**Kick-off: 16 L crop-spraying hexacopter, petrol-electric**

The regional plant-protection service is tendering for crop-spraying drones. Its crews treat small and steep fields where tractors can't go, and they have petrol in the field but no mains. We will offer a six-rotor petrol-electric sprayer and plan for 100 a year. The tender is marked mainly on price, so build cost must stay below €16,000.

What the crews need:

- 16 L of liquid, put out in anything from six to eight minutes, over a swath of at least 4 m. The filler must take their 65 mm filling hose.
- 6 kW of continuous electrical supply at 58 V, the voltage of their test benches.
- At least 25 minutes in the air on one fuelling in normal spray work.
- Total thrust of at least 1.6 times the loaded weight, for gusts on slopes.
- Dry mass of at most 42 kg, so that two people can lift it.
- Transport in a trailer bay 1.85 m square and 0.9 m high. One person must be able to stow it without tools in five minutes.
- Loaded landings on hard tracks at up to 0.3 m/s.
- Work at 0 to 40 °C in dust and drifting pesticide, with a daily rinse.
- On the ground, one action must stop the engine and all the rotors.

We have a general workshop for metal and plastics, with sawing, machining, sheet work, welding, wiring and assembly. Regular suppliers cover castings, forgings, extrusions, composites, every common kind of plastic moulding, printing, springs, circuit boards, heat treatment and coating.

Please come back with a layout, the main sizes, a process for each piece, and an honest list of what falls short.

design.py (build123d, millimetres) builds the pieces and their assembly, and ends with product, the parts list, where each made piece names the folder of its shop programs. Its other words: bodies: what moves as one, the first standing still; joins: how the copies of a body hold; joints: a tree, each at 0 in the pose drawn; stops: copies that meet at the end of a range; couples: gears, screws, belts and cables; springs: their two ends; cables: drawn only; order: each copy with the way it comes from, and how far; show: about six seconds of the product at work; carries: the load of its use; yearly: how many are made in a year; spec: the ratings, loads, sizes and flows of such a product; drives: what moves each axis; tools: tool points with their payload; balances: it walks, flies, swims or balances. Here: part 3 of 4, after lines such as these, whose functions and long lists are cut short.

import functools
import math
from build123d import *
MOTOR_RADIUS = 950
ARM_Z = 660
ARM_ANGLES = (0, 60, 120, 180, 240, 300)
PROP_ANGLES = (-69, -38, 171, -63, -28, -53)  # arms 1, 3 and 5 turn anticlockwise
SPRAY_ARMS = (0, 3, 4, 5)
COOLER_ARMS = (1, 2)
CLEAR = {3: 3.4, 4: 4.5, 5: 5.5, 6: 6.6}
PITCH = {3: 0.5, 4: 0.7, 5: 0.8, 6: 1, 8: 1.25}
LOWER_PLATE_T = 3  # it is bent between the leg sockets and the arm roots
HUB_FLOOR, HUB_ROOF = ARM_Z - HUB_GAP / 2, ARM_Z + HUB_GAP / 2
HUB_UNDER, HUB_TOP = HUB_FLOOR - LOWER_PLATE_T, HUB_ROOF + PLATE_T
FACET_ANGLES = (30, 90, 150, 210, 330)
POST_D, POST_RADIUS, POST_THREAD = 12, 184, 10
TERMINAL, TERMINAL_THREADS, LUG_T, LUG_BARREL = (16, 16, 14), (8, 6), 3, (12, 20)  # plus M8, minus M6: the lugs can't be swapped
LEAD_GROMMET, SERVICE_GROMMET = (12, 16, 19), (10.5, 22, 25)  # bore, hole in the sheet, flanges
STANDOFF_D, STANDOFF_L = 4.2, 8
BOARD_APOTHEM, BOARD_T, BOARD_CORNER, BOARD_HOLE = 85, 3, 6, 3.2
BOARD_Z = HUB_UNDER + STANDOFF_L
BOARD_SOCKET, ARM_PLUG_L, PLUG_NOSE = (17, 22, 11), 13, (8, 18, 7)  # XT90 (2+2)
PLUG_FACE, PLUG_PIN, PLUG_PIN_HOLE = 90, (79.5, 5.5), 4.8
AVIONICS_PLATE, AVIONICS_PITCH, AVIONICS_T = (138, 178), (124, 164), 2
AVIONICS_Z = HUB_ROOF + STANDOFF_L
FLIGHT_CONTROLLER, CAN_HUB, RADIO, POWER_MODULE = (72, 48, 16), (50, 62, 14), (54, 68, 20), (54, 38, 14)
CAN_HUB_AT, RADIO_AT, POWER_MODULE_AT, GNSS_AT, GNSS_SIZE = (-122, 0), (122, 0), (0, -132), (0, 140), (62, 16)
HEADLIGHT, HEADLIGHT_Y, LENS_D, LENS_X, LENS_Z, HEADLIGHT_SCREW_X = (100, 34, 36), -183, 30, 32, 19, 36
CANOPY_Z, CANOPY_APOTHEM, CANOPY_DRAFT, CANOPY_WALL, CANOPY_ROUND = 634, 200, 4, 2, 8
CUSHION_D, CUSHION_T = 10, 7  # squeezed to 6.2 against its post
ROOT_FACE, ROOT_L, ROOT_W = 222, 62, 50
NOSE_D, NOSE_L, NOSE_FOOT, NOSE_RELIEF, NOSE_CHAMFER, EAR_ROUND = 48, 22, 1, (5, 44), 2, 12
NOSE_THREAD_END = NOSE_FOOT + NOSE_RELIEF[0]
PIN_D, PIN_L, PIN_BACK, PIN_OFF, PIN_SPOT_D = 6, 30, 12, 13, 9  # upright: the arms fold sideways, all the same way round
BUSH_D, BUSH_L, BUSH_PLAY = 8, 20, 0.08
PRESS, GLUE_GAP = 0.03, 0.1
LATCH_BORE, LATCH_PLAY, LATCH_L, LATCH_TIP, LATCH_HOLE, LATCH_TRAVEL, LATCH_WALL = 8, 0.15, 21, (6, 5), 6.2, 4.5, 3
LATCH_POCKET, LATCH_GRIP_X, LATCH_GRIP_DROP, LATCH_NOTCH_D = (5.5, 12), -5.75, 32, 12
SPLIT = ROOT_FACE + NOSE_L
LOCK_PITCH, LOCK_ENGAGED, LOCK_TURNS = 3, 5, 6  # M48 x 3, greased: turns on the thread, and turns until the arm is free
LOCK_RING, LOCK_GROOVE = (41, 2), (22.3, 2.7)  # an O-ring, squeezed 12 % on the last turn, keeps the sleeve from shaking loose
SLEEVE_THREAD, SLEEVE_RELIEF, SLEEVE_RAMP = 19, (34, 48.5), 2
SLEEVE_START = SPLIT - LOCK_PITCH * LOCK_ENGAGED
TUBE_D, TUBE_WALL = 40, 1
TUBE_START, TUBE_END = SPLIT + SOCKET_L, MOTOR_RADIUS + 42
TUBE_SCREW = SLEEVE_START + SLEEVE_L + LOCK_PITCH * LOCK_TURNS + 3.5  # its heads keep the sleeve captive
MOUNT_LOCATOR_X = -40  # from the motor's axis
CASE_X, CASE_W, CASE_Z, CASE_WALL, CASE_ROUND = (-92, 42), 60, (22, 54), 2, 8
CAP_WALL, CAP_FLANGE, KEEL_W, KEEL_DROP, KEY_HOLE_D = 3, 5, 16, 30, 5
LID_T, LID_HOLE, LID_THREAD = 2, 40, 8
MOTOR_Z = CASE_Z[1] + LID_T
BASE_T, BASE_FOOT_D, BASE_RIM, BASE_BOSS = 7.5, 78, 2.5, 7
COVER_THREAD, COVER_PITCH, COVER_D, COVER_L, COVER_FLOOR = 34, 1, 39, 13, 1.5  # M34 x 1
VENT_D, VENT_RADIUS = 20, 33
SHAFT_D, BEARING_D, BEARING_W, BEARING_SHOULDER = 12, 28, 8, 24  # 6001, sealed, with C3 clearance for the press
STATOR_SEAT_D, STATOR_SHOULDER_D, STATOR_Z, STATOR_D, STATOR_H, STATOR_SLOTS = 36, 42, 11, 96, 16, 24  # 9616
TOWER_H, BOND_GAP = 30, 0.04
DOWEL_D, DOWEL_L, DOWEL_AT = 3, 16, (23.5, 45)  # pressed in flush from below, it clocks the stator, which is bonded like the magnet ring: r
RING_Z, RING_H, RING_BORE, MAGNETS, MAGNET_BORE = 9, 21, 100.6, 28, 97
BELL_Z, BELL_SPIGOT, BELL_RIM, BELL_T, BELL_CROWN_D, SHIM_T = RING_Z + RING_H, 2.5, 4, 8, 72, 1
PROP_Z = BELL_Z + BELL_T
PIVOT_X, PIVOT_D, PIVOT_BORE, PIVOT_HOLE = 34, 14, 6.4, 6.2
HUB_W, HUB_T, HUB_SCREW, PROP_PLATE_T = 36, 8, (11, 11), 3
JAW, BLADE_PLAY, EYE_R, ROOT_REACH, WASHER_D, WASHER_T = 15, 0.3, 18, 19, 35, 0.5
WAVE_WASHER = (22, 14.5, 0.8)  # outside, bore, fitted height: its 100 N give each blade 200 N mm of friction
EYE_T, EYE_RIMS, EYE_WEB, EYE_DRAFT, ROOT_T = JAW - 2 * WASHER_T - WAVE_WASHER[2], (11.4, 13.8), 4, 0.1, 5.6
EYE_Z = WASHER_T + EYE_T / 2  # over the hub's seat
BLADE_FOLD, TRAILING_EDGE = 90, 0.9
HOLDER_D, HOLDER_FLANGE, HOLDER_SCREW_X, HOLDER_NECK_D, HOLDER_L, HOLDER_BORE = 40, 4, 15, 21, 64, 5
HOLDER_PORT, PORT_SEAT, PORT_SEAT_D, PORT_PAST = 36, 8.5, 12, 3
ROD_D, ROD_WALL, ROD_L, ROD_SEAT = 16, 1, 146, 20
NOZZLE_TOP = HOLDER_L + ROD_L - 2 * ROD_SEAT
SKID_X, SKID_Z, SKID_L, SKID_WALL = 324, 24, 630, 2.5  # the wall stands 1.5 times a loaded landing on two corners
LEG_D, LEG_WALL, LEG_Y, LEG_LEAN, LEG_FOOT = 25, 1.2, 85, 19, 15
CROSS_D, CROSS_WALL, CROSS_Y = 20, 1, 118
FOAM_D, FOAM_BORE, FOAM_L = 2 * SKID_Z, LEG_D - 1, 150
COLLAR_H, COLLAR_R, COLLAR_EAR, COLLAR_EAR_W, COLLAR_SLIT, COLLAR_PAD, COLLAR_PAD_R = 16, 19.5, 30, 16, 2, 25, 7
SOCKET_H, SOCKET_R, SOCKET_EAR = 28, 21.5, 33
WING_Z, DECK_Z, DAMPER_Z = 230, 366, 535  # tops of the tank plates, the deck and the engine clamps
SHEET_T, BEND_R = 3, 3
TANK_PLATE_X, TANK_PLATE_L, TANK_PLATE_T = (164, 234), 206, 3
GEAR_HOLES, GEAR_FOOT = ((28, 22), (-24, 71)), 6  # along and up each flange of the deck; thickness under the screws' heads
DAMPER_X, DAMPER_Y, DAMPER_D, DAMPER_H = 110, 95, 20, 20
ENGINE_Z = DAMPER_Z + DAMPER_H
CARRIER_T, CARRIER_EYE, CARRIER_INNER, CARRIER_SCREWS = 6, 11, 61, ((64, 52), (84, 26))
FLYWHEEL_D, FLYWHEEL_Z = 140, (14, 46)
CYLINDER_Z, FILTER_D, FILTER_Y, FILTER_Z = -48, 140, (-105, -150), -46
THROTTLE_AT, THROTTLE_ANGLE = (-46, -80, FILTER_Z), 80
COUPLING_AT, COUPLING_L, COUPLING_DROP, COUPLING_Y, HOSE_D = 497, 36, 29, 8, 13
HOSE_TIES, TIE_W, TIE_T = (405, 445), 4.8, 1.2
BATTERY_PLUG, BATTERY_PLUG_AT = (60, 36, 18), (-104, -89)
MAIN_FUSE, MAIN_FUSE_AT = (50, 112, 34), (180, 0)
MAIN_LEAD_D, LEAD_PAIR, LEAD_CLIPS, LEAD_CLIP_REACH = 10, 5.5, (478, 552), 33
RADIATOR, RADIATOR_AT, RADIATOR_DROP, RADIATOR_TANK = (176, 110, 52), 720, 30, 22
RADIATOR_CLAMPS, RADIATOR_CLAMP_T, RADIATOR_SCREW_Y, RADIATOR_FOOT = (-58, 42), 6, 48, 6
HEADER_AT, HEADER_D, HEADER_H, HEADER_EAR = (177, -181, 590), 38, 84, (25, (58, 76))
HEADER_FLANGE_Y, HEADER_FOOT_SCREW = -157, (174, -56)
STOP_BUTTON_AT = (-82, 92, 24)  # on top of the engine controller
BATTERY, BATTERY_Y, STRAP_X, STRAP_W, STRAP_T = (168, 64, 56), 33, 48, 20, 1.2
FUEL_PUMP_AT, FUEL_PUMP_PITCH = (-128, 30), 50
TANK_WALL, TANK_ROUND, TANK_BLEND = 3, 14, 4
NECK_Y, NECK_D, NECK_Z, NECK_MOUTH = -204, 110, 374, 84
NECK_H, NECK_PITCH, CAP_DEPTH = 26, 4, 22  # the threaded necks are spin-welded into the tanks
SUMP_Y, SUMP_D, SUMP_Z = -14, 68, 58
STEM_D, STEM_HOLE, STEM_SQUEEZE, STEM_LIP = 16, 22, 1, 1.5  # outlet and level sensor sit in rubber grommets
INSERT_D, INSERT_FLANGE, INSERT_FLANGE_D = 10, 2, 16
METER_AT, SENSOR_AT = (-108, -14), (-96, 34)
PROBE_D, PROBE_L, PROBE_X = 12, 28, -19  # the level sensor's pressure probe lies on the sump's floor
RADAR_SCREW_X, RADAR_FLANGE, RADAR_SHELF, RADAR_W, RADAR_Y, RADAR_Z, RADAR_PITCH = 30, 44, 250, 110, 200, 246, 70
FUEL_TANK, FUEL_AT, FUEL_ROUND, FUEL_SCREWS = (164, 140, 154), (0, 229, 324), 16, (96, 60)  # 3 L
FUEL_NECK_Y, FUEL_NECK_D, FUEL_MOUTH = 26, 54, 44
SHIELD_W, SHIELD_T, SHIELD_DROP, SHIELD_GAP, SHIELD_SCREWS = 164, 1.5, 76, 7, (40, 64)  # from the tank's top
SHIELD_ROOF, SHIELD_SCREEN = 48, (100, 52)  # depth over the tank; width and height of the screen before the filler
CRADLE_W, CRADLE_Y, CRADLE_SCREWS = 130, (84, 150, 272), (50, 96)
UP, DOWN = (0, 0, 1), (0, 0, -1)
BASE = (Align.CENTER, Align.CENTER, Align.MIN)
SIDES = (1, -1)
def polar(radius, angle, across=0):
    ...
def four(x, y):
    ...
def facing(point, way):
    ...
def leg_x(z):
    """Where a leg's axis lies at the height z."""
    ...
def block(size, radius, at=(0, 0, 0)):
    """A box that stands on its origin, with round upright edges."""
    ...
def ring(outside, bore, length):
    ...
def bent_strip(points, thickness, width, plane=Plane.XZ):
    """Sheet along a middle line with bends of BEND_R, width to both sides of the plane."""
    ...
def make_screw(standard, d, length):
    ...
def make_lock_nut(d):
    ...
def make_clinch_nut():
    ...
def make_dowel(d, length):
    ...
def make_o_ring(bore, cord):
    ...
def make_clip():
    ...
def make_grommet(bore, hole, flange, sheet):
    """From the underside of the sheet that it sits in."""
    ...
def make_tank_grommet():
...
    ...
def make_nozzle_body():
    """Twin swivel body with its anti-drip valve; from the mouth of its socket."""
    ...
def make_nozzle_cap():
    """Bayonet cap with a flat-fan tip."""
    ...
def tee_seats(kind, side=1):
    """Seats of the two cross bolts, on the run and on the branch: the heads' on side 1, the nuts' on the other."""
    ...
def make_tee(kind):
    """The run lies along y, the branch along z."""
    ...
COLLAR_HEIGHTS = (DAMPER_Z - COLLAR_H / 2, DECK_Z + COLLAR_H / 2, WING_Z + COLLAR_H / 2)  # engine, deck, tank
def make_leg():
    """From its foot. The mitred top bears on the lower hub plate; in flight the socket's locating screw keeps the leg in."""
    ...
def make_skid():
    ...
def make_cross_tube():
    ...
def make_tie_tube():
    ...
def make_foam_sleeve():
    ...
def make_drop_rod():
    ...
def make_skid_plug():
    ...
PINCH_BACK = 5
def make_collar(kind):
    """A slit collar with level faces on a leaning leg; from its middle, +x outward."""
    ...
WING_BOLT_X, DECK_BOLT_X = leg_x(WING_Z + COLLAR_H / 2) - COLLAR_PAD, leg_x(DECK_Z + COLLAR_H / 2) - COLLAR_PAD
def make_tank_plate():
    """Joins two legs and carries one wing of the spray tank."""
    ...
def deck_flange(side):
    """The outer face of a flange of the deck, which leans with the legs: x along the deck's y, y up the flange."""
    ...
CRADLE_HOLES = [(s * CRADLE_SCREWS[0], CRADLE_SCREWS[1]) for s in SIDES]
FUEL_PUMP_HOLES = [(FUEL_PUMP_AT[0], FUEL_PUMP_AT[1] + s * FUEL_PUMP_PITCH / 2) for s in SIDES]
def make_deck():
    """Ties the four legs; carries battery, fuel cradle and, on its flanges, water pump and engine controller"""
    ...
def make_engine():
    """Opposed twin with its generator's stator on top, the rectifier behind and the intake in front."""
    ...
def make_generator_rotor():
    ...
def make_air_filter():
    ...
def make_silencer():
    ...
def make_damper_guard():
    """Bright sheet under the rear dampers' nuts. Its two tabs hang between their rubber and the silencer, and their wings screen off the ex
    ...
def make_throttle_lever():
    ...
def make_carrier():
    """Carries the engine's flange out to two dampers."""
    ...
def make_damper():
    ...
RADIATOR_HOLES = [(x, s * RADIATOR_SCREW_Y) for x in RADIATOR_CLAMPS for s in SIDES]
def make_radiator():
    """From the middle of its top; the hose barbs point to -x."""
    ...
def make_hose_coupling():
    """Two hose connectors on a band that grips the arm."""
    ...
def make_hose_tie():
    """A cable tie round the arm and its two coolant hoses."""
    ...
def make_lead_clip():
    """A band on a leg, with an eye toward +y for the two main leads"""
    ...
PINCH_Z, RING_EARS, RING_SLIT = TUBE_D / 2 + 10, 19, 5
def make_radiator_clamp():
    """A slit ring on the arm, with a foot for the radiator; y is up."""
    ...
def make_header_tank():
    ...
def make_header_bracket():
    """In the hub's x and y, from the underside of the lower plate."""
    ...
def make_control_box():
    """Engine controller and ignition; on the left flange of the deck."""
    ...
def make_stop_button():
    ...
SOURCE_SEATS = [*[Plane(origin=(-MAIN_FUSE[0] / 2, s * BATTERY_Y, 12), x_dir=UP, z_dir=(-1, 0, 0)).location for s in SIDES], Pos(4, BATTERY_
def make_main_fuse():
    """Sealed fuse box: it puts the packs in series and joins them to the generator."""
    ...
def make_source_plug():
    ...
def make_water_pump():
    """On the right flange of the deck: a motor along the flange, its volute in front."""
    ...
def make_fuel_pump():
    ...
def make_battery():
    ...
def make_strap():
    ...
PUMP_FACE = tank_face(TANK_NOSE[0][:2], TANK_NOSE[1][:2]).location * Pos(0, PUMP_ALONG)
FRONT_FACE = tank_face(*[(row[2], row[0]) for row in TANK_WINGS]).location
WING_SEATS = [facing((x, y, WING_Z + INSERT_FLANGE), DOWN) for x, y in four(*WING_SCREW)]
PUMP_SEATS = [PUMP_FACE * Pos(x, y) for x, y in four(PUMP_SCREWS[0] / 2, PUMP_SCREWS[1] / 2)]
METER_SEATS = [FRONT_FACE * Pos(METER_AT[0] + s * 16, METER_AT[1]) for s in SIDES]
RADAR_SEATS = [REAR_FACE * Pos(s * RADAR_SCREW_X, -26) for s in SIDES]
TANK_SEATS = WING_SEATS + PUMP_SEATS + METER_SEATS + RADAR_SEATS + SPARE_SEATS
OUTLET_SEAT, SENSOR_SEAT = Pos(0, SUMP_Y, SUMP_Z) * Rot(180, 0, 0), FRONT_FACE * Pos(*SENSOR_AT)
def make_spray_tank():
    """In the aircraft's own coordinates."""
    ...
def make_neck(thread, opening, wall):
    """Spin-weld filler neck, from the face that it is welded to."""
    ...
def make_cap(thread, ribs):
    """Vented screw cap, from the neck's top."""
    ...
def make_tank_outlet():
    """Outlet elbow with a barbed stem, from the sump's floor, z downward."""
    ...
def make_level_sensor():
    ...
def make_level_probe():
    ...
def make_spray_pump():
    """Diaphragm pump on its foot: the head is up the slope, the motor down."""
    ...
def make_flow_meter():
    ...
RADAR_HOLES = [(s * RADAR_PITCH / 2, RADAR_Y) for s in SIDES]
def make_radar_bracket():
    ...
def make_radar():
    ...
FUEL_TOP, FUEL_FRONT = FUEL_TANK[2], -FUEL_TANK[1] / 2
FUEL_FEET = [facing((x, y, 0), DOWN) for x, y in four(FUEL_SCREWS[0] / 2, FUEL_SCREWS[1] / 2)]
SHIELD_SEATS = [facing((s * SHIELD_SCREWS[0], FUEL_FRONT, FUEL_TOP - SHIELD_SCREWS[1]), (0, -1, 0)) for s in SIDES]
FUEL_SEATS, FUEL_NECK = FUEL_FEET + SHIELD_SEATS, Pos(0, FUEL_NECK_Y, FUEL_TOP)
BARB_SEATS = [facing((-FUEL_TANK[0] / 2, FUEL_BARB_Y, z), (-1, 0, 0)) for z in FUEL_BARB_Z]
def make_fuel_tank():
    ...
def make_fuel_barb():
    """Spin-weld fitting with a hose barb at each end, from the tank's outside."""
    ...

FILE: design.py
def shield_line():
    """Middle line of the heat shield, as (height over the tank's top, distance from its bosses)."""
    front, back = SHIELD_T / 2, SHIELD_T / 2 - SHIELD_ROOF
    return [(-SHIELD_DROP, front), (SHIELD_GAP, front), (SHIELD_GAP, back), (SHIELD_SCREEN[1], back)]


SHIELD_HOLES = [(s * SHIELD_SCREWS[0], -SHIELD_SCREWS[1]) for s in SIDES]
SHIELD_LIP = SHIELD_GAP + 14  # height of the upturned edge beside the screen


def make_heat_shield():
    """Bright sheet that stands off the fuel tank's front and top, and rises between the silencer and the filler."""
    with BuildPart() as shield:
        add(bent_strip(shield_line(), SHIELD_T, SHIELD_W, Plane.YZ))
        with Locations(*[(s * (SHIELD_W + SHIELD_SCREEN[0]) / 2, SHIELD_LIP, -SHIELD_ROOF) for s in SIDES]):
            Box(SHIELD_W, SHIELD_SCREEN[1], 4 * SHIELD_T, align=(Align.CENTER, Align.MIN, Align.CENTER), mode=Mode.SUBTRACT)
        with Locations(*SHIELD_HOLES):
            Cylinder(CLEAR[4] / 2, SHIELD_T, align=BASE, mode=Mode.SUBTRACT)
    return shield.part


CRADLE_FLOOR = FUEL_AT[2] - INSERT_FLANGE - SHEET_T
CRADLE_FLOOR_HOLES = [(x, FUEL_AT[1] + y) for x, y in four(FUEL_SCREWS[0] / 2, FUEL_SCREWS[1] / 2)]


def cradle_line():
    top, low = DECK_Z + SHEET_T / 2, CRADLE_FLOOR + SHEET_T / 2
    return [(CRADLE_Y[0], top), (CRADLE_Y[1], top), (CRADLE_Y[1], low), (CRADLE_Y[2], low)]


def make_fuel_cradle():
    with BuildPart() as cradle:
        add(bent_strip(cradle_line(), SHEET_T, CRADLE_W, Plane.YZ))
        with Locations(*[(x, y, DECK_Z) for x, y in CRADLE_HOLES], *[(x, y, CRADLE_FLOOR) for x, y in CRADLE_FLOOR_HOLES]):
            Cylinder(CLEAR[4] / 2, SHEET_T, align=BASE, mode=Mode.SUBTRACT)
    return cradle.part


# ================================================================ places
ALONG = Rot(0, 90, 0)  # a piece's z along the arm
FLIP = Rot(180, 0, 0)
ARMS = [Pos(0, 0, ARM_Z) * Rot(0, 0, a) for a in ARM_ANGLES]
PINS = [arm * Pos(SPLIT - PIN_BACK, -PIN_OFF, 0) for arm in ARMS]
LATCHES = [arm * Pos(ROOT_FACE, -PIN_OFF, 0) for arm in ARMS]
LUGS = [Pos(x, y, BOARD_Z + BOARD_T + TERMINAL[2]) for x, y in TERMINALS]
PLUGS = [Rot(0, 0, a) * Pos(PLUG_FACE, 0, BOARD_Z + BOARD_T + BOARD_SOCKET[2] / 2) for a in ARM_ANGLES]
MOUNTS = [arm * Pos(MOTOR_RADIUS, 0, 0) for arm in ARMS]
MOTORS = [mount * Pos(0, 0, MOTOR_Z) for mount in MOUNTS]
ROTORS = [motor * Rot(0, 0, p - a) for motor, p, a in zip(MOTORS, PROP_ANGLES, ARM_ANGLES)]
PROPS = [rotor * Pos(0, 0, PROP_Z) for rotor in ROTORS]
BLADES = [prop * Rot(0, 0, a) * Pos(PIVOT_X, 0, HUB_T + EYE_Z) for prop in PROPS for a in (0, 180)]
HOLDERS = [MOUNTS[k] * Pos(0, 0, -KEEL_DROP) for k in SPRAY_ARMS]
ELBOWS = [h * Plane(origin=(-PORT_SEAT, 0, -HOLDER_PORT), x_dir=UP, z_dir=(-1, 0, 0)).location for h in HOLDERS]
NOZZLES = [Pos(h.position) * Pos(0, 0, -NOZZLE_TOP) for h in HOLDERS]
RADIATORS = [ARMS[k] * Pos(RADIATOR_AT, 0, -RADIATOR_DROP) for k in COOLER_ARMS]
RADIATOR_RINGS = [ARMS[k] * Plane.YZ.offset(RADIATOR_AT + x).location for k in COOLER_ARMS for x in RADIATOR_CLAMPS]
CANOPY_SCREWS = [Rot(0, 0, a) * facing((CANOPY_SCREW_RADIUS, 0, ARM_Z), POST_CROSS_WAY) for a in FACET_ANGLES]
ENGINE = Pos(0, 0, ENGINE_Z)
DECK = Pos(0, 0, DECK_Z - SHEET_T)
LEFT_GEAR, RIGHT_GEAR = DECK * deck_flange(-1).location, DECK * deck_flange(1).location
FUEL, FUSE_BOX = Pos(FUEL_AT), Pos(*MAIN_FUSE_AT, DECK_Z)
PROBE = facing((PROBE_X, SUMP_Y + PROBE_L / 2, SUMP_Z + TANK_WALL + PROBE_D / 2), (0, -1, 0))
HEADER_SEATS = [facing((HEADER_AT[0] + HEADER_EAR[0], HEADER_FLANGE_Y - SHEET_T, HEADER_AT[2] + z), (0, -1, 0)) for z in HEADER_EAR[1]]
GEAR_SEATS = [flange * Pos(x, up) for flange in (LEFT_GEAR, RIGHT_GEAR) for x, up in GEAR_HOLES]
CLINCH_SEATS = [seat * Pos(0, 0, -SHEET_T) * FLIP for seat in GEAR_SEATS + HEADER_SEATS]
PUMP = PUMP_FACE * Pos(0, 0, INSERT_FLANGE)
METER = FRONT_FACE * Pos(*METER_AT, INSERT_FLANGE)
OUTLET, SENSOR = OUTLET_SEAT * Pos(0, 0, STEM_LIP), SENSOR_SEAT * Pos(0, 0, STEM_LIP)
THROTTLE = ENGINE * Plane(origin=THROTTLE_AT, x_dir=UP, z_dir=(-1, 0, 0)).location


def outward(side):
    return Rot(0, 0, 90 - 90 * side)


def collars(z):
    return [Pos(s * leg_x(z), y, z) * outward(s) for s, y in LEGS]


def pinch_screws(places, ear):
    return [p * facing((ear - PINCH_BACK, -COLLAR_EAR_W / 2, 0), (0, -1, 0)) for p in places]


def locating_screws(places, radius):
    return [p * facing((0, -radius, 0), (0, -1, 0)) for p in places]


LEG_SOCKETS, ENGINE_COLLARS = collars(SOCKET_Z), collars(COLLAR_HEIGHTS[0])
LEG_COLLARS = collars(COLLAR_HEIGHTS[1]) + collars(COLLAR_HEIGHTS[2])
CLIPS = [collars(z)[2] * Rot(0, -LEG_LEAN, 0) for z in LEAD_CLIPS]  # on the left front leg
LEG_TEES = [Pos(s * SKID_X, y, SKID_Z) * outward(s) * Rot(0, -LEG_LEAN, 0) for s, y in LEGS]
CROSS_TEES = [Plane(origin=(s * SKID_X, -e * CROSS_Y, SKID_Z), x_dir=(0, 0, -s * e), z_dir=(-s, 0, 0)).location for e in SIDES for s in SIDES]
TIE_TEES = [Plane(origin=(0, -s * CROSS_Y, SKID_Z), x_dir=DOWN, z_dir=(0, s, 0)).location for s in SIDES]
# The cross bolts work in shear, and their lock nuts are only run up snug.
# Those through 25 mm tube are the long ones: both of each leg tee, then the run's of each cross tee.
TEE_BOLTS = [(tee, "leg", i) for tee in LEG_TEES for i in (0, 1)] + [(tee, "cross", i) for i in (0, 1) for tee in CROSS_TEES] + [(tee, "tie", i) for i in (0, 1) for tee in TIE_TEES]
TEE_HEADS, TEE_NUTS = ([tee * tee_seats(kind, s)[i] for tee, kind, i in TEE_BOLTS] for s in SIDES)
LONG_BOLTS = 12
SKID_ENDS = [facing((s * SKID_X, e * SKID_L / 2, SKID_Z), (0, e, 0)) for s in SIDES for e in SIDES]

if __name__ == "__main__":
    def cap_screw(d, length):
        return make_screw("ISO4762", d, length)

    def button(d, length):
        return make_screw("ISO7380", d, length)

    def each(piece, places):
        return [place * piece for place in places]

    def within(frames, *places):
        return [frame * place for frame in frames for place in places]

    def over(points, z):
        return [Pos(x, y, z) for x, y in points]

    def under(points, z):
        return [Pos(x, y, z) * FLIP for x, y in points]

    assembly = Compound(children=[
        Pos(0, 0, HUB_UNDER) * make_lower_plate(),  # Lower plate-1
        Pos(0, 0, HUB_ROOF) * make_top_plate(),  # Top plate-1
        *each(make_hub_post(), [Rot(0, 0, a) * Pos(POST_RADIUS, 0, HUB_FLOOR) for a in FACET_ANGLES]),  # Hub post
        *each(make_arm_root(), within(ARMS, Pos(ROOT_FACE, 0, 0))),  # Arm root
        *each(button(4, 10), under(ROOT_HOLES + POST_HOLES[:-1] + HEADLIGHT_HOLES, HUB_UNDER)),  # Lower screw
        *each(button(4, 10), over(ROOT_HOLES + POST_HOLES, HUB_TOP)),  # Top screw
        *each(ring(STANDOFF_D, 3, STANDOFF_L), over(BOARD_HOLES, HUB_UNDER) + over(AVIONICS_HOLES, HUB_ROOF)),  # Standoff
        *each(make_grommet(*LEAD_GROMMET, LID_T), within(MOUNTS, Pos(-VENT_RADIUS, 0, CASE_Z[1]))),  # Lead grommet
        *each(make_grommet(*SERVICE_GROMMET, LOWER_PLATE_T), over(SERVICE_HOLES, HUB_UNDER)),  # Service grommet
        Pos(0, 0, BOARD_Z) * make_distribution_board(),  # Distribution board-1
        *each(make_board_socket(), PLUGS),  # Board socket
        *each(make_arm_plug(), PLUGS),  # Arm plug
        LUGS[0] * Pos(0, 0, -TERMINAL[2]) * make_terminal(TERMINAL_THREADS[0]),  # Plus terminal-1
        LUGS[1] * Pos(0, 0, -TERMINAL[2]) * make_terminal(TERMINAL_THREADS[1]),  # Minus terminal-1
        LUGS[0] * make_lug(TERMINAL_THREADS[0]),  # Plus lug-1
        LUGS[1] * make_lug(TERMINAL_THREADS[1]),  # Minus lug-1
        LUGS[0] * Pos(0, 0, LUG_T) * button(TERMINAL_THREADS[0], 12),  # Plus screw-1
        LUGS[1] * Pos(0, 0, LUG_T) * button(TERMINAL_THREADS[1], 12),  # Minus screw-1
        *each(button(3, 8), over(BOARD_HOLES, BOARD_Z + BOARD_T) + over(AVIONICS_HOLES, AVIONICS_Z + AVIONICS_T)),  # Board screw
        Pos(0, 0, AVIONICS_Z) * make_avionics_plate(),  # Avionics plate-1
        Pos(0, 0, AVIONICS_Z + AVIONICS_T) * make_module(FLIGHT_CONTROLLER),  # Flight controller-1
        Pos(*CAN_HUB_AT, HUB_TOP) * make_module(CAN_HUB),  # CAN hub-1
        Pos(*RADIO_AT, HUB_TOP) * make_module(RADIO, fan=True),  # Radio-1
        Pos(*POWER_MODULE_AT, HUB_TOP) * make_module(POWER_MODULE),  # Power module-1
        Pos(*GNSS_AT, HUB_TOP) * make_satellite_receiver(),  # Satellite receiver-1
        Pos(0, HEADLIGHT_Y, HUB_FLOOR) * make_headlight(),  # Headlight-1
        *each(make_headlight_lens(), [facing((s * LENS_X, HEADLIGHT_Y - HEADLIGHT[1] / 2 + 3, HUB_FLOOR + LENS_Z), (0, -1, 0)) for s in SIDES]),  # Headlight lens
        Pos(0, MANIFOLD_Y, HUB_UNDER) * make_manifold(),  # Manifold-1
        *each(button(4, 10), over(MANIFOLD_HOLES, HUB_FLOOR)),  # Manifold screw
        Pos(0, 0, CANOPY_Z) * make_canopy(),  # Canopy-1
        *each(ring(CUSHION_D, 3, CUSHION_T), within(CANOPY_SCREWS, Pos(0, 0, -CANOPY_WALL - CUSHION_T))),  # Canopy cushion
        *each(button(3, 16), CANOPY_SCREWS),  # Canopy screw
        *each(make_arm_socket(), within(ARMS, Pos(SPLIT, 0, 0) * ALONG * Rot(0, 0, -90))),  # Arm socket
        *each(ring(BUSH_D + PRESS, PIN_D + BUSH_PLAY, BUSH_L), within(PINS, Pos(0, 0, -BUSH_L / 2))),  # Fold bush
        *each(make_dowel(PIN_D, PIN_L), within(PINS, Pos(0, 0, -PIN_L / 2))),  # Fold pin
        *each(make_o_ring(*LOCK_RING), within(ARMS, Pos(SPLIT + LOCK_GROOVE[0] + LOCK_GROOVE[1] / 2, 0, 0) * ALONG)),  # Lock ring
        *each(make_lock_sleeve(), within(ARMS, Pos(SLEEVE_START, 0, 0) * ALONG)),  # Lock sleeve
        *each(make_fold_latch(), within(LATCHES, ALONG)),  # Fold latch
        *each(make_latch_spring(), within(LATCHES, Pos(LATCH_FLOOR, 0, 0) * ALONG)),  # Latch spring
        *each(cap_screw(3, 35), within(LATCHES, Pos(LATCH_GRIP_X, 0, -LATCH_GRIP_DROP) * FLIP)),  # Latch screw
        *each(make_arm_tube(), within(ARMS, Pos(TUBE_START, 0, 0))),  # Arm tube
        *each(cap_screw(3, 5), within(ARMS, *[facing((TUBE_SCREW, 0, s * TUBE_D / 2), (0, 0, s)) for s in SIDES])),  # Tube screw
        *each(make_motor_mount(), MOUNTS),  # Motor mount
        *each(make_clamp_cap(), MOUNTS),  # Clamp cap
        *each(cap_screw(4, 14), within(MOUNTS, *under(CLAMP_HOLES, -CAP_SEAT))),  # Clamp screw
        *each(button(4, 12), within(MOUNTS, Pos(MOUNT_LOCATOR_X, 0, -KEEL_DROP) * FLIP)),  # Keel screw

        *each(make_motor_controller(), MOUNTS),  # Motor controller
        *each(make_phase_plug(), within(MOUNTS, *PHASE_SEATS)),  # Phase plug
        *each(make_mount_lid(), within(MOUNTS, Pos(0, 0, CASE_Z[1]))),  # Mount lid
        *each(button(3, 8), within(MOUNTS, *over(LID_HOLES, MOTOR_Z))),  # Lid screw
        *each(cap_screw(4, 40), within(MOUNTS, *under(MOTOR_HOLES, CASE_Z[0]))),  # Motor screw
        *each(make_navigation_lamp(), within(ARMS, Pos(TUBE_END, 0, 0) * ALONG)),  # Navigation lamp
        *each(make_motor_base(), MOTORS),  # Motor base
        *each(make_bearing_cover(), MOTORS),  # Bearing cover
        *each(make_dowel(DOWEL_D, DOWEL_L), within(MOTORS, Pos(*polar(*DOWEL_AT)))),  # Stator dowel
        *each(make_stator(), within(MOTORS, Pos(0, 0, STATOR_Z))),  # Stator
        *each(ring(BEARING_D, 17.7, BEARING_W), within(MOTORS, Pos(0, 0, -BASE_BOSS), Pos(0, 0, TOWER_H - BEARING_W))),  # Bearing outer ring
        *each(ring(17.1, SHAFT_D, BEARING_W), within(MOTORS, Pos(0, 0, -BASE_BOSS), Pos(0, 0, TOWER_H - BEARING_W))),  # Bearing inner ring
        *each(ring(16, SHAFT_D + 0.1, SHIM_T), within(ROTORS, Pos(0, 0, TOWER_H))),  # Shim
        *each(make_magnet_ring(), within(ROTORS, Pos(0, 0, RING_Z))),  # Magnet ring
        *each(make_motor_bell(), within(ROTORS, Pos(0, 0, BELL_Z))),  # Motor bell
        *each(make_motor_shaft(), ROTORS),  # Motor shaft
        *each(make_clip(), within(MOTORS, Pos(0, 0, CLIP_Z))),  # Shaft clip
        *each(make_propeller_hub(), PROPS),  # Propeller hub
        *each(make_propeller_plate(), within(PROPS, Pos(0, 0, HUB_T + JAW))),  # Propeller plate
        *each(cap_screw(4, 32), within(PROPS, *over(HUB_HOLES, HUB_T + JAW + PROP_PLATE_T))),  # Propeller screw
        *each(ring(PIVOT_D, PIVOT_BORE, JAW), within(BLADES, Pos(0, 0, -EYE_Z))),  # Pivot spacer
        *each(button(6, 25), within(BLADES, Pos(0, 0, JAW - EYE_Z + PROP_PLATE_T))),  # Pivot screw
        *each(ring(WASHER_D, PIVOT_D + 0.2, WASHER_T), within(BLADES, Pos(0, 0, -EYE_Z), Pos(0, 0, EYE_T / 2))),  # Blade washer
        *each(ring(*WAVE_WASHER), within(BLADES, Pos(0, 0, EYE_Z))),  # Wave washer
        *each(make_blade_ccw(), [b for k, b in enumerate(BLADES) if k // 2 % 2 == 0]),  # Blade CCW
        *each(make_blade_cw(), [b for k, b in enumerate(BLADES) if k // 2 % 2 == 1]),  # Blade CW
        *each(make_rod_holder(), HOLDERS),  # Rod holder
        *each(cap_screw(4, 12), within(HOLDERS, *under(HOLDER_HOLES, -HOLDER_FLANGE))),  # Holder screw
        *each(make_hose_elbow(), ELBOWS),  # Hose elbow
        *each(make_drop_rod(), within(HOLDERS, Pos(0, 0, ROD_SEAT - HOLDER_L - ROD_L))),  # Drop rod
        *each(make_nozzle_body(), NOZZLES),  # Nozzle body
        *each(make_nozzle_cap(), within(NOZZLES, nozzle_seat(1), Rot(0, 0, 180) * nozzle_seat(1))),  # Nozzle cap
        *each(make_radiator(), RADIATORS),  # Radiator
        *each(make_hose_coupling(), [ARMS[k] * Pos(COUPLING_AT, 0, 0) for k in COOLER_ARMS]),  # Hose coupling
        *each(make_hose_tie(), [ARMS[k] * Pos(x, 0, 0) for k in COOLER_ARMS for x in HOSE_TIES]),  # Hose tie
        *each(make_radiator_clamp(), RADIATOR_RINGS),  # Radiator clamp
        *each(cap_screw(3, 20), within(RADIATOR_RINGS, facing((RING_EARS / 2, PINCH_Z, 0), (1, 0, 0)))),  # Radiator clamp screw
        *each(cap_screw(3, 12), within(RADIATORS, *over(RADIATOR_HOLES, RADIATOR_FOOT))),  # Radiator screw
        *each(make_collar("socket"), LEG_SOCKETS),  # Leg socket
        *each(cap_screw(5, 16), over(SOCKET_HOLES, HUB_FLOOR)),  # Socket screw
        *each(make_collar("engine"), ENGINE_COLLARS),  # Engine clamp
        *each(make_collar("leg"), LEG_COLLARS),  # Leg clamp
        *each(cap_screw(4, 16), pinch_screws(LEG_SOCKETS, SOCKET_EAR) + pinch_screws(ENGINE_COLLARS + LEG_COLLARS, COLLAR_EAR)),  # Pinch screw
        *each(button(4, 12), locating_screws(ENGINE_COLLARS + LEG_COLLARS, COLLAR_R) + locating_screws(LEG_SOCKETS, SOCKET_R)),  # Locating screw
        *each(make_lead_clip(), CLIPS),  # Lead clip
        *each(make_leg(), within(LEG_TEES, Pos(0, 0, LEG_FOOT))),  # Leg
        *each(make_tee("leg"), LEG_TEES),  # Leg tee
        *each(make_tee("cross"), CROSS_TEES),  # Cross tee
        *each(make_tee("tie"), TIE_TEES),  # Tie tee
        *each(make_skid(), [Pos(s * SKID_X, 0, SKID_Z) * outward(s) * Rot(-90, 0, 0) for s in SIDES]),  # Skid
        *each(make_cross_tube(), [Pos(0, y, SKID_Z) * Rot(0, -90, 0) for y in (-CROSS_Y, CROSS_Y)]),  # Cross tube
        Plane(origin=(0, 0, SKID_Z), x_dir=UP, z_dir=(0, 1, 0)).location * make_tie_tube(),  # Tie tube-1
        *each(button(4, 40), TEE_HEADS[:LONG_BOLTS]),  # Long tee bolt
        *each(button(4, 35), TEE_HEADS[LONG_BOLTS:]),  # Short tee bolt
        *each(make_lock_nut(4), TEE_NUTS),  # Tee nut
        *each(make_foam_sleeve(), within(SKID_ENDS, Pos(0, 0, -FOAM_L))),  # Foam sleeve
        *each(make_skid_plug(), SKID_ENDS),  # Skid plug
        *each(make_tank_plate(), [Pos(0, 0, WING_Z - TANK_PLATE_T) * outward(s) for s in SIDES]),  # Tank plate
        DECK * make_deck(),  # Deck-1
        *each(button(6, 12), under(four(DECK_BOLT_X, LEG_Y), DECK_Z - SHEET_T) + under(four(WING_BOLT_X, LEG_Y), WING_Z - TANK_PLATE_T)),  # Plate screw
        ENGINE * make_engine(),  # Engine-1
        ENGINE * make_generator_rotor(),  # Generator rotor-1
        ENGINE * facing((0, FILTER_Y[0], FILTER_Z), (0, -1, 0)) * make_air_filter(),  # Air filter-1
        ENGINE * make_silencer(),  # Silencer-1
        THROTTLE * make_throttle_lever(),  # Throttle lever-1
        *each(make_carrier(), [ENGINE, ENGINE * Rot(0, 0, 180)]),  # Engine carrier
        *each(cap_screw(6, 14), over([p for x, y in CARRIER_SCREWS for p in four(x, y)], ENGINE_Z + CARRIER_T)),  # Carrier screw
        *each(make_damper(), over(four(DAMPER_X, DAMPER_Y), DAMPER_Z)),  # Damper
        ENGINE * Pos(0, 0, CARRIER_T) * make_damper_guard(),  # Damper guard-1
        *each(make_lock_nut(6), [ENGINE * Pos(x, y, CARRIER_T + (SHIELD_T if y > 0 else 0)) for x, y in four(DAMPER_X, DAMPER_Y)]),  # Damper nut
        *each(cap_screw(6, 22), under(four(DAMPER_X, DAMPER_Y), DAMPER_Z - COLLAR_H)),  # Damper screw
        Pos(HEADER_AT) * make_header_tank(),  # Header tank-1
        Pos(0, 0, HUB_UNDER) * make_header_bracket(),  # Header bracket-1
        LEFT_GEAR * make_control_box(),  # Engine controller-1
        LEFT_GEAR * facing(STOP_BUTTON_AT, (0, 1, 0)) * make_stop_button(),  # Stop button-1
        RIGHT_GEAR * make_water_pump(),  # Water pump-1
        Pos(*FUEL_PUMP_AT, DECK_Z) * make_fuel_pump(),  # Fuel pump-1
        *each(make_clinch_nut(), CLINCH_SEATS),  # Clinch nut
        *each(button(4, 12), within(GEAR_SEATS, Pos(0, 0, GEAR_FOOT))),  # Gear screw
        *each(button(4, 8), under(FUEL_PUMP_HOLES, DECK_Z - SHEET_T)),  # Fuel pump screw
        *each(button(4, 12), within(HEADER_SEATS, Pos(0, 0, GEAR_FOOT))),  # Header screw
        *each(button(4, 12), under(CRADLE_HOLES, DECK_Z - SHEET_T) + under([HEADER_FOOT_SCREW, POST_HOLES[-1]], HUB_UNDER - SHEET_T)),  # Bracket screw
        *each(make_lock_nut(4), over(CRADLE_HOLES, DECK_Z + SHEET_T) + over([HEADER_FOOT_SCREW], HUB_FLOOR)),  # Bracket nut
        *each(make_battery(), [Pos(0, s * BATTERY_Y, DECK_Z) for s in SIDES]),  # Battery
        Pos(*BATTERY_PLUG_AT, DECK_Z) * block(BATTERY_PLUG, 3),  # Battery plug-1
        FUSE_BOX * make_main_fuse(),  # Main fuse-1
        *each(make_source_plug(), within([FUSE_BOX], *SOURCE_SEATS)),  # Source plug
        *each(make_strap(), [DECK * Pos(s * STRAP_X, 0, 0) for s in SIDES]),  # Battery strap
        make_fuel_cradle(),  # Fuel cradle-1
        FUEL * make_fuel_tank(),  # Fuel tank-1
        *each(make_fuel_barb(), within([FUEL], *BARB_SEATS)),  # Fuel barb
        FUEL * FUEL_NECK * make_neck(FUEL_NECK_D, FUEL_MOUTH, 3),  # Fuel neck-1
        FUEL * FUEL_NECK * Pos(0, 0, NECK_H) * make_cap(FUEL_NECK_D, 12),  # Fuel cap-1
        FUEL * Plane.XZ.offset(INSERT_FLANGE - FUEL_FRONT).location * Pos(0, FUEL_TOP) * make_heat_shield(),  # Heat shield-1
        make_spray_tank(),  # Spray tank-1
        Pos(0, NECK_Y, NECK_Z) * make_neck(NECK_D, NECK_MOUTH, 6),  # Tank neck-1
        Pos(0, NECK_Y, NECK_Z + NECK_H) * make_cap(NECK_D, 24),  # Tank cap-1
        *each(make_tank_insert(), TANK_SEATS + within([FUEL], *FUEL_SEATS)),  # Tank insert
        *each(make_tank_grommet(), [OUTLET_SEAT, SENSOR_SEAT]),  # Tank grommet
        OUTLET * make_tank_outlet(),  # Tank outlet-1
        SENSOR * make_level_sensor(),  # Level sensor-1
        PROBE * make_level_probe(),  # Level probe-1
        PUMP * make_spray_pump(),  # Spray pump-1
        METER * make_flow_meter(),  # Flow meter-1
        make_radar_bracket(),  # Radar bracket-1
        Pos(0, RADAR_Y, RADAR_Z) * make_radar(),  # Radar-1
        *each(cap_screw(4, 10), within(WING_SEATS + PUMP_SEATS + METER_SEATS, Pos(0, 0, INSERT_FLANGE + 3))),  # Tank screw
        *each(button(4, 8), within(RADAR_SEATS + within([FUEL], *FUEL_FEET), Pos(0, 0, INSERT_FLANGE + SHEET_T)) + over(RADAR_HOLES, RADAR_Z + SHEET_T)),  # Shelf screw
        *each(button(4, 8), within(within([FUEL], *SHIELD_SEATS), Pos(0, 0, INSERT_FLANGE + SHIELD_T))),  # Shield screw
    ])


# ================================================================ product
def copies(name, k=0, n=1):
    """The k-th run of n copies of a piece."""
    return [f"{name}-{k * n + i + 1}" for i in range(n)]


def some(name, *numbers):
    return [f"{name}-{i}" for i in numbers]


def at(place, *point):
    return [round(v, 3) for v in (place * Pos(*point)).position]


def way(place, *direction):
    return [round(v, 5) for v in (place * Pos(*direction)).position - place.position]


def tapped(d, start, end, pitch=None, male=False):
    return {"male": male, "d": d, "pitch": pitch or PITCH[d], "from": list(start), "to": list(end)}


def holes(d, points, start, end):
    return [tapped(d, (x, y, start), (x, y, end)) for x, y in points]


def made(name, material, finish, **more):
    return {name: {"folder": name.lower().replace(" ", "_"), "material": material, "finish": finish, **more}}


def bought(name, sold_as, finish=None, grams=None, material=None, **more):
    known = {"finish": finish, "grams": grams, "material": material}
    return {name: {"bought": sold_as, **{k: v for k, v in known.items() if v}, **more}}


ALU, ALU_SHEET, STAINLESS = "aluminium 6061-T6", "aluminium 5052-H32", "stainless steel 304"
BLACK, SILVER, RED, BLACK_PLASTIC = "#17181a anodised aluminium", "aluminium", "#8e1c28 anodised aluminium", "black plastic"
GENERATOR = "petrol generator set, water-cooled two-stroke twin 124 mL, 57 V 6 kW, with starter and throttle servo"
MOTOR = "frameless outrunner motor 9616, 100 rpm/V, 58 V 80 A peak"
NOZZLE = "twin spray nozzle with anti-drip valve, flat fan 110-01"  # eight tips give 1.5 to 3 L/min at 0.7 to 2.8 bar
XT90 = "keyed plug pair XT90 (2+2), 90 A, for a board"
HEADLAMP = "twin LED headlight 12 V 10 W, IP67"
CONTROLLER = "engine controller with ignition and latching stop button, 58 V in, 12 V 10 A out, CAN"

PIECES = {
    **made("Lower plate", ALU, BLACK), **made("Top plate", ALU, BLACK), **made("Avionics plate", ALU, BLACK),
    **made("Hub post", ALU, RED),
    **made("Distribution board", "FR4", "green"),
    **made("Canopy", "ASA", "#f47216 plastic"),
    **made("Arm root", ALU, BLACK, threads=[tapped(NOSE_D, (NOSE_L, 0, 0), (NOSE_THREAD_END, 0, 0), LOCK_PITCH, True)]),
    **made("Arm socket", ALU, BLACK),
    **made("Lock sleeve", ALU, BLACK, threads=[tapped(NOSE_D, (0, 0, 0), (0, 0, SLEEVE_THREAD), LOCK_PITCH)]),
    **made("Fold latch", "stainless steel 420", "stainless steel"), **made("Latch spring", STAINLESS, "stainless steel"),
    **made("Arm tube", ALU, BLACK),
    **made("Motor mount", ALU, SILVER), **made("Mount lid", ALU, SILVER),
    **made("Clamp cap", ALU, SILVER),
    **made("Motor base", ALU, SILVER, threads=[tapped(COVER_THREAD, (0, 0, -BASE_BOSS), (0, 0, -COVER_RELIEF[0]), COVER_PITCH, True)]),
    **made("Bearing cover", ALU, SILVER, threads=[tapped(COVER_THREAD, (0, 0, 0), (0, 0, -BASE_BOSS - 1), COVER_PITCH)]),
    **made("Motor bell", ALU, SILVER), **made("Motor shaft", "stainless steel 420", "stainless steel"),
    **made("Propeller hub", ALU, BLACK), **made("Propeller plate", ALU, BLACK),
    **made("Blade CCW", "PA6-GF30", "#2e2d2c plastic"), **made("Blade CW", "PA6-GF30", "#2e2d2c plastic"),
    **made("Rod holder", ALU, BLACK), **made("Drop rod", ALU, BLACK), **made("Radiator clamp", ALU, BLACK),
    **made("Leg socket", ALU, BLACK), **made("Engine clamp", ALU, BLACK), **made("Leg clamp", ALU, BLACK),
    **made("Leg", ALU, BLACK), **made("Skid", ALU, BLACK), **made("Cross tube", ALU, BLACK), **made("Tie tube", ALU, BLACK),
    **made("Leg tee", "PA12", BLACK_PLASTIC), **made("Cross tee", "PA12", BLACK_PLASTIC), **made("Tie tee", "PA12", BLACK_PLASTIC),
    **made("Foam sleeve", "foam", "#303032 foam"),
    **made("Tank plate", ALU, "#6b6a62 anodised aluminium"), **made("Engine carrier", ALU, RED),
    **made("Deck", ALU_SHEET, BLACK), **made("Header bracket", ALU_SHEET, BLACK), **made("Fuel cradle", ALU_SHEET, BLACK),
    **made("Radar bracket", ALU_SHEET, SILVER), **made("Heat shield", ALU_SHEET, SILVER), **made("Damper guard", ALU_SHEET, SILVER),
    **made("Spray tank", "HDPE", "#eeeae4 plastic"), **made("Fuel tank", "HDPE", "#d5e0dc plastic"),
    **bought("Stator", MOTOR, "copper", 330), **bought("Magnet ring", MOTOR, "blackened steel", 140),
    **bought("Bearing outer ring", "BEARING 6001"), **bought("Bearing inner ring", "BEARING 6001"),
    **bought("Shim", "shim ring 12 x 16 x 1", "steel", material="spring steel"), **bought("Shaft clip", "DIN6799 8"),
    **bought("Motor controller", "potted sensorless motor controller, 60 V 80 A, CAN", BLACK_PLASTIC, 110),
    **bought("Navigation lamp", "LED navigation lamp 12 V 1 W for 40 mm tube", "#f3d9c4 plastic", 22),
    **bought("Fold bush", "plain bearing bush 6 x 8 x 20", "bronze", 3, "sintered bronze"), **bought("Fold pin", "ISO2338 6x30"),
    **bought("Lock ring", "ORING 41x2", material="rubber NBR"), **bought("Stator dowel", "ISO2338 3x16"),
    **bought("Pivot spacer", "plain spacer 14 x 6.4 x 15", "stainless steel", material=STAINLESS),
    **bought("Blade washer", "thrust washer 14 x 35 x 0.5", "white plastic", material="PTFE"),
    **bought("Wave washer", "wave spring washer 14.5 x 22 x 0.3, 1.6 high when free, 100 N at 0.8", "stainless steel", 0.5, "stainless spring steel 301"),
    **bought("Phase plug", "sleeved bullet plug 5.5 mm, 100 A", BLACK_PLASTIC, 3),
    **bought("Hose elbow", "swivel push-in elbow M6 for 8 mm hose", BLACK_PLASTIC, 8, threads=[tapped(6, (0, 0, 0), (0, 0, -6), male=True)]),
    **bought("Nozzle body", NOZZLE, BLACK_PLASTIC, 55, "PA6-GF30"), **bought("Nozzle cap", NOZZLE, "#f0531c plastic", 9, "acetal (POM)"),
    **bought("Radiator", "aluminium radiator 176 x 110", "#1b1c1e paint", 420, threads=holes(3, RADIATOR_HOLES, 0, -9)),
    **bought("Engine", GENERATOR, "#4a4644 paint", 4300, threads=holes(6, [p for x, y in CARRIER_SCREWS for p in four(x, y)], 0, -10)),
    **bought("Generator rotor", GENERATOR, RED, 900), **bought("Air filter", GENERATOR, "#8d979c plastic", 160),
    **bought("Silencer", GENERATOR, "stainless steel", 520), **bought("Throttle lever", GENERATOR, SILVER, 4),
    **bought("Damper", "rubber vibration damper 20 x 20, M6 male and female", "black rubber", 18, threads=[tapped(6, (0, 0, 0), (0, 0, 8)), tapped(6, (0, 0, DAMPER_H), (0, 0, DAMPER_H + 15), male=True)]),
    **bought("Header tank", "coolant header tank 0.1 L with pressure cap", "#96285a anodised aluminium", 170),
    **bought("Engine controller", CONTROLLER, "#26272a paint", 480), **bought("Stop button", CONTROLLER, "red plastic", 10),
    **bought("Water pump", "brushless coolant pump 12 V 30 W", BLACK_PLASTIC, 280),
    **bought("Fuel pump", "fuel pump with filter 12 V 15 W, 3 bar", "steel", 150, threads=holes(4, [(0, s * FUEL_PUMP_PITCH / 2) for s in SIDES], 0, 7)),
    **bought("Battery", "lithium polymer pack 7S 10 Ah 35 C with protection board and thermistor", "#2b2b30 plastic", 1350),
    **bought("Battery plug", "keyed anti-spark plug pair QS12, 250 A, 350 A for 30 s: the main switch", "#d9b24a plastic", 90),
    **bought("Main fuse", "sealed fuse box with three QS12 sockets and MEGA fuses 70 V: 300 A for the packs, 150 A for the generator", BLACK_PLASTIC, 210),
    **bought("Source plug", "keyed anti-spark plug QS12, 250 A, 350 A for 30 s", BLACK_PLASTIC, 40),
    **{name: piece for pole, d in zip(("Plus", "Minus"), TERMINAL_THREADS) for name, piece in {
        **bought(f"{pole} terminal", f"tinned power terminal M{d} for a board, 350 A", "tin", 25, "brass C360", threads=[tapped(d, (0, 0, TERMINAL[2]), (0, 0, 2))]),
        **bought(f"{pole} lug", f"angled cable lug 25 mm2, M{d}", "tin", 22, "copper")}.items()},
    **bought("Lead clip", "twin 10 mm cable clip for 25 mm tube", BLACK_PLASTIC, 4, "PA6"),
    **bought("Hose tie", "cable tie 4.8 x 250", BLACK_PLASTIC, 1.5, "PA6", flexible=True),
    **bought("Hose coupling", "twin 10 mm hose connector on a tube clip", BLACK_PLASTIC, 18, "PA6"),
    **bought("Battery strap", "hook-and-loop strap 20 mm", "#b3261e fabric", 10, "fabric", flexible=True),
    **bought("Flight controller", "agricultural flight controller with inertial unit and barometer, 5 V 3 W", "#3c4048 paint", 90),
    **bought("CAN hub", "CAN hub, 12 V 1 W", BLACK_PLASTIC, 45), **bought("Radio", "radio link 12 V 4 W with fan, and handset with guarded stop switch", BLACK_PLASTIC, 75),
    **bought("Power module", "power module 60 V in, 12 V and 5 V out, 40 W", BLACK_PLASTIC, 45),
    **bought("Satellite receiver", "GNSS receiver with compass on a stand, 5 V 1 W", "white plastic", 55),
    **bought("Board socket", XT90, "yellow plastic", 10), **bought("Arm plug", XT90, "yellow plastic", 10),
    **bought("Headlight", HEADLAMP, "#2a2c2c paint", 110, threads=holes(4, [(x, y - HEADLIGHT_Y) for x, y in HEADLIGHT_HOLES], 0, 10)),
    **bought("Headlight lens", HEADLAMP, "white plastic", 5),
    **bought("Manifold", "push-in manifold, 1 to 4, for 8 mm hose", BLACK_PLASTIC, 35, threads=holes(4, [(x, 0) for x, _ in MANIFOLD_HOLES], 0, -8)),
    **bought("Lead grommet", "cable grommet 12 x 16 for 2 mm sheet", "black rubber", 0.8, "rubber EPDM"),
    **bought("Service grommet", "sealing cable grommet 10.5 x 22 for 3 mm sheet", "black rubber", 2, "rubber EPDM"),
    **bought("Tank grommet", "tank grommet 16 x 22", "black rubber", 2, "rubber FKM"),
    **bought("Canopy cushion", "rubber spacer 10 x 3 x 7", "black rubber", 0.6, "rubber EPDM"),
    **bought("Skid plug", "ribbed end plug for 25 x 2.5 mm tube", BLACK_PLASTIC, 6, "LDPE"),
    **bought("Tank neck", "spin-weld filler neck 110 x 4", "#eeeae4 plastic", 55, "HDPE", threads=[tapped(NECK_D, (0, 0, NECK_H), (0, 0, 2), NECK_PITCH, True)]),
    **bought("Fuel neck", "spin-weld filler neck 54 x 4", "#d5e0dc plastic", 14, "HDPE", threads=[tapped(FUEL_NECK_D, (0, 0, NECK_H), (0, 0, 2), NECK_PITCH, True)]),
    **bought("Tank cap", "vented screw cap 110 x 4 with seal", "#1452b4 plastic", 70, "PP", threads=[tapped(NECK_D, (0, 0, -CAP_DEPTH), (0, 0, 0), NECK_PITCH)]),
    **bought("Fuel cap", "vented fuel cap 54 x 4 with seal", "white plastic", 35, "HDPE", threads=[tapped(FUEL_NECK_D, (0, 0, -CAP_DEPTH), (0, 0, 0), NECK_PITCH)]),
    **bought("Tank insert", "spin-weld boss with a closed-end brass insert M4", "#eeeae4 plastic", 3, "HDPE", threads=[tapped(4, (0, 0, INSERT_FLANGE), (0, 0, -7))]),
    **bought("Tank outlet", "barbed tank elbow with strainer, 12 mm hose", BLACK_PLASTIC, 14, "PP"),
    **bought("Level sensor", "barbed head of a hydrostatic level sensor, 5 V", BLACK_PLASTIC, 12, "PP"),
    **bought("Level probe", "submersible pressure probe 0 to 50 mbar, on a vented lead", "stainless steel", 18, "stainless steel 316"),
    **bought("Fuel barb", "spin-weld double barb for 6 mm fuel hose", "#d5e0dc plastic", 2, "HDPE"),
    **bought("Spray pump", "brushless diaphragm pump 58 V 60 W, 4 L/min, 4.8 bar", BLACK_PLASTIC, 390),
    **bought("Flow meter", "turbine flow meter 5 V, 0.5 to 6 L/min", "#d9d6cc plastic", 35),
    **bought("Radar", "terrain radar 24 GHz, 12 V 2 W, CAN", BLACK_PLASTIC, 140, threads=holes(4, [(x, 0) for x, _ in RADAR_HOLES], 0, -9)),
    **bought("Standoff", "STANDOFF M3x8"), **bought("Clinch nut", "CLINCH M4"), **bought("Damper nut", "ISO7040 M6"), **bought("Bracket nut", "ISO10511 M4"), **bought("Tee nut", "ISO10511 M4"),
    # Screws without a lock nut are set with threadlocker; those that clamp a tube are tightened to 1.2 N m.
    **{name: {"bought": size, "material": STAINLESS, "finish": "stainless steel"} for name, size in {
        "Lower screw": "ISO7380 M4x10", "Top screw": "ISO7380 M4x10", "Board screw": "ISO7380 M3x8", "Manifold screw": "ISO7380 M4x10",
        "Canopy screw": "ISO7380 M3x16", "Tube screw": "ISO4762 M3x5", "Clamp screw": "ISO4762 M4x14", "Lid screw": "ISO7380 M3x8",
        "Motor screw": "ISO4762 M4x40", "Propeller screw": "ISO4762 M4x32", "Radiator clamp screw": "ISO4762 M3x20", "Radiator screw": "ISO4762 M3x12",
        "Socket screw": "ISO4762 M5x16", "Pinch screw": "ISO4762 M4x16", "Long tee bolt": "ISO7380 M4x40", "Short tee bolt": "ISO7380 M4x35",
        "Pivot screw": "ISO7380 M6x25", "Holder screw": "ISO4762 M4x12", "Plate screw": "ISO7380 M6x12",
        "Carrier screw": "ISO4762 M6x14", "Damper screw": "ISO4762 M6x22", "Gear screw": "ISO7380 M4x12", "Header screw": "ISO7380 M4x12",
        "Fuel pump screw": "ISO7380 M4x8", "Latch screw": "ISO4762 M3x35", "Keel screw": "ISO7380 M4x12", "Locating screw": "ISO7380 M4x12",
        "Plus screw": "ISO7380 M8x12", "Minus screw": "ISO7380 M6x12",
        "Bracket screw": "ISO7380 M4x12", "Tank screw": "ISO4762 M4x10", "Shelf screw": "ISO7380 M4x8", "Shield screw": "ISO7380 M4x8"}.items()},
}

BODIES = {"frame": [], "crankshaft": ["Generator rotor-1"], "throttle": ["Throttle lever-1"]}
JOINTS = [{"name": "crankshaft", "type": "hinge", "on": "frame", "moves": "crankshaft", "at": at(ENGINE, 0, 0, FLYWHEEL_Z[1] - 6), "axis": UP},
          {"name": "throttle", "type": "hinge", "on": "frame", "moves": "throttle", "at": at(THROTTLE, 0, 0, 0), "axis": [1, 0, 0], "range": [0, THROTTLE_ANGLE]}]
DRIVES = [{"joint": "crankshaft", "by": ["Engine-1", "Generator rotor-1"], "rated": 10, "peak": 10, "speed": 7500 * 6},
          {"joint": "throttle", "by": ["Engine-1", "Throttle lever-1"], "rated": 0.3, "peak": 0.8, "speed": 400}]
ALL_ARMS = range(1, 7)
LOCK_RANGE = {"turn": [0, 360 * LOCK_TURNS], "slide": [0, LOCK_PITCH * LOCK_TURNS]}
UNLOCKED = {f"lock {n}.turn": 360 * LOCK_TURNS for n in ALL_ARMS}
UNLATCHED = {f"latch {n}": LATCH_TRAVEL for n in ALL_ARMS}
# To fold the arms, each propeller is turned across its arm and both blades are swung in along it.
STOWED = {**{f"rotor {k + 1}": (a + 90 - p) * (-1) ** k % 360 for k, (a, p) in enumerate(zip(ARM_ANGLES, PROP_ANGLES))},
          **{f"blade {n}{c}": s * BLADE_FOLD for n in ALL_ARMS for c, s in zip("ab", SIDES)}}
STOPS, SPRINGS, COUPLES, ROOT_FITTING, ARM_ORDER, ARM_FITTING, PROP_FITTING = [], [], [], [], [], [], []
JOINS = [*[[s, "Lower plate-1" if k < 4 else "Top plate-1", "press"] for k, s in enumerate(copies("Standoff", 0, 8))],
         *[[g, "Lower plate-1", "snap"] for g in copies("Service grommet", 0, len(SERVICE_HOLES))],
         *[[p, "Distribution board-1", "solder"] for p in (*copies("Board socket", 0, 6), "Plus terminal-1", "Minus terminal-1")],
         *[[c, "Deck-1" if k < 4 else "Header bracket-1", "press"] for k, c in enumerate(copies("Clinch nut", 0, 6))],
         *[[p, "Main fuse-1", "press"] for p in copies("Source plug", 0, 3)],  # its sprung contacts grip
         *[[c, "Leg-3", "clamp"] for c in copies("Lead clip", 0, 2)],
         *[[b, "Fuel tank-1", "weld"] for b in copies("Fuel barb", 0, 2)], ["Level probe-1", "Spray tank-1", "rests"],
         *[[f"Arm plug-{n}", f"Board socket-{n}", "press"] for n in ALL_ARMS],  # its sprung contacts grip
         # The modules, the battery plug and the fuse box sit on double-sided foam tape
         ["Flight controller-1", "Avionics plate-1", "glue"], ["Battery plug-1", "Deck-1", "glue"], ["Main fuse-1", "Deck-1", "glue"],
         *[[m, "Top plate-1", "glue"] for m in ("CAN hub-1", "Radio-1", "Power module-1", "Satellite receiver-1")],
         *[[c, f"Leg-{k % 4 + 1}", "clamp"] for k, c in enumerate(copies("Leg socket", 0, 4) + copies("Engine clamp", 0, 4) + copies("Leg clamp", 0, 8))],
         *[[f"{name}-{k + 1}", f"Skid-{k // 2 + 1}", "press"] for name in ("Foam sleeve", "Skid plug") for k in range(4)],
         *[[i, "Spray tank-1" if k < len(TANK_SEATS) else "Fuel tank-1", "weld"] for k, i in enumerate(copies("Tank insert", 0, len(TANK_SEATS + FUEL_SEATS)))],
         ["Tank neck-1", "Spray tank-1", "weld"], ["Fuel neck-1", "Fuel tank-1", "weld"], *[[g, "Spray tank-1", "snap"] for g in copies("Tank grommet", 0, 2)],
         ["Tank outlet-1", "Tank grommet-1", "press"], ["Level sensor-1", "Tank grommet-2", "press"],
         # The straps close on their own hooks and loops
         *[[s, b, "tie"] for s in copies("Battery strap", 0, 2) for b in ("Battery-1", "Battery-2", "Deck-1")]]


def put(names, direction=None, travel=None):
    names = [names] if isinstance(names, str) else list(names)
    return {"put": names, "from": list(direction), "travel": travel} if direction else {"put": names}


def put_each(names, places, travel):
    """Each copy comes in along its own z."""
    return [put(name, way(place, 0, 0, 1), travel) for name, place in zip(names, places)]
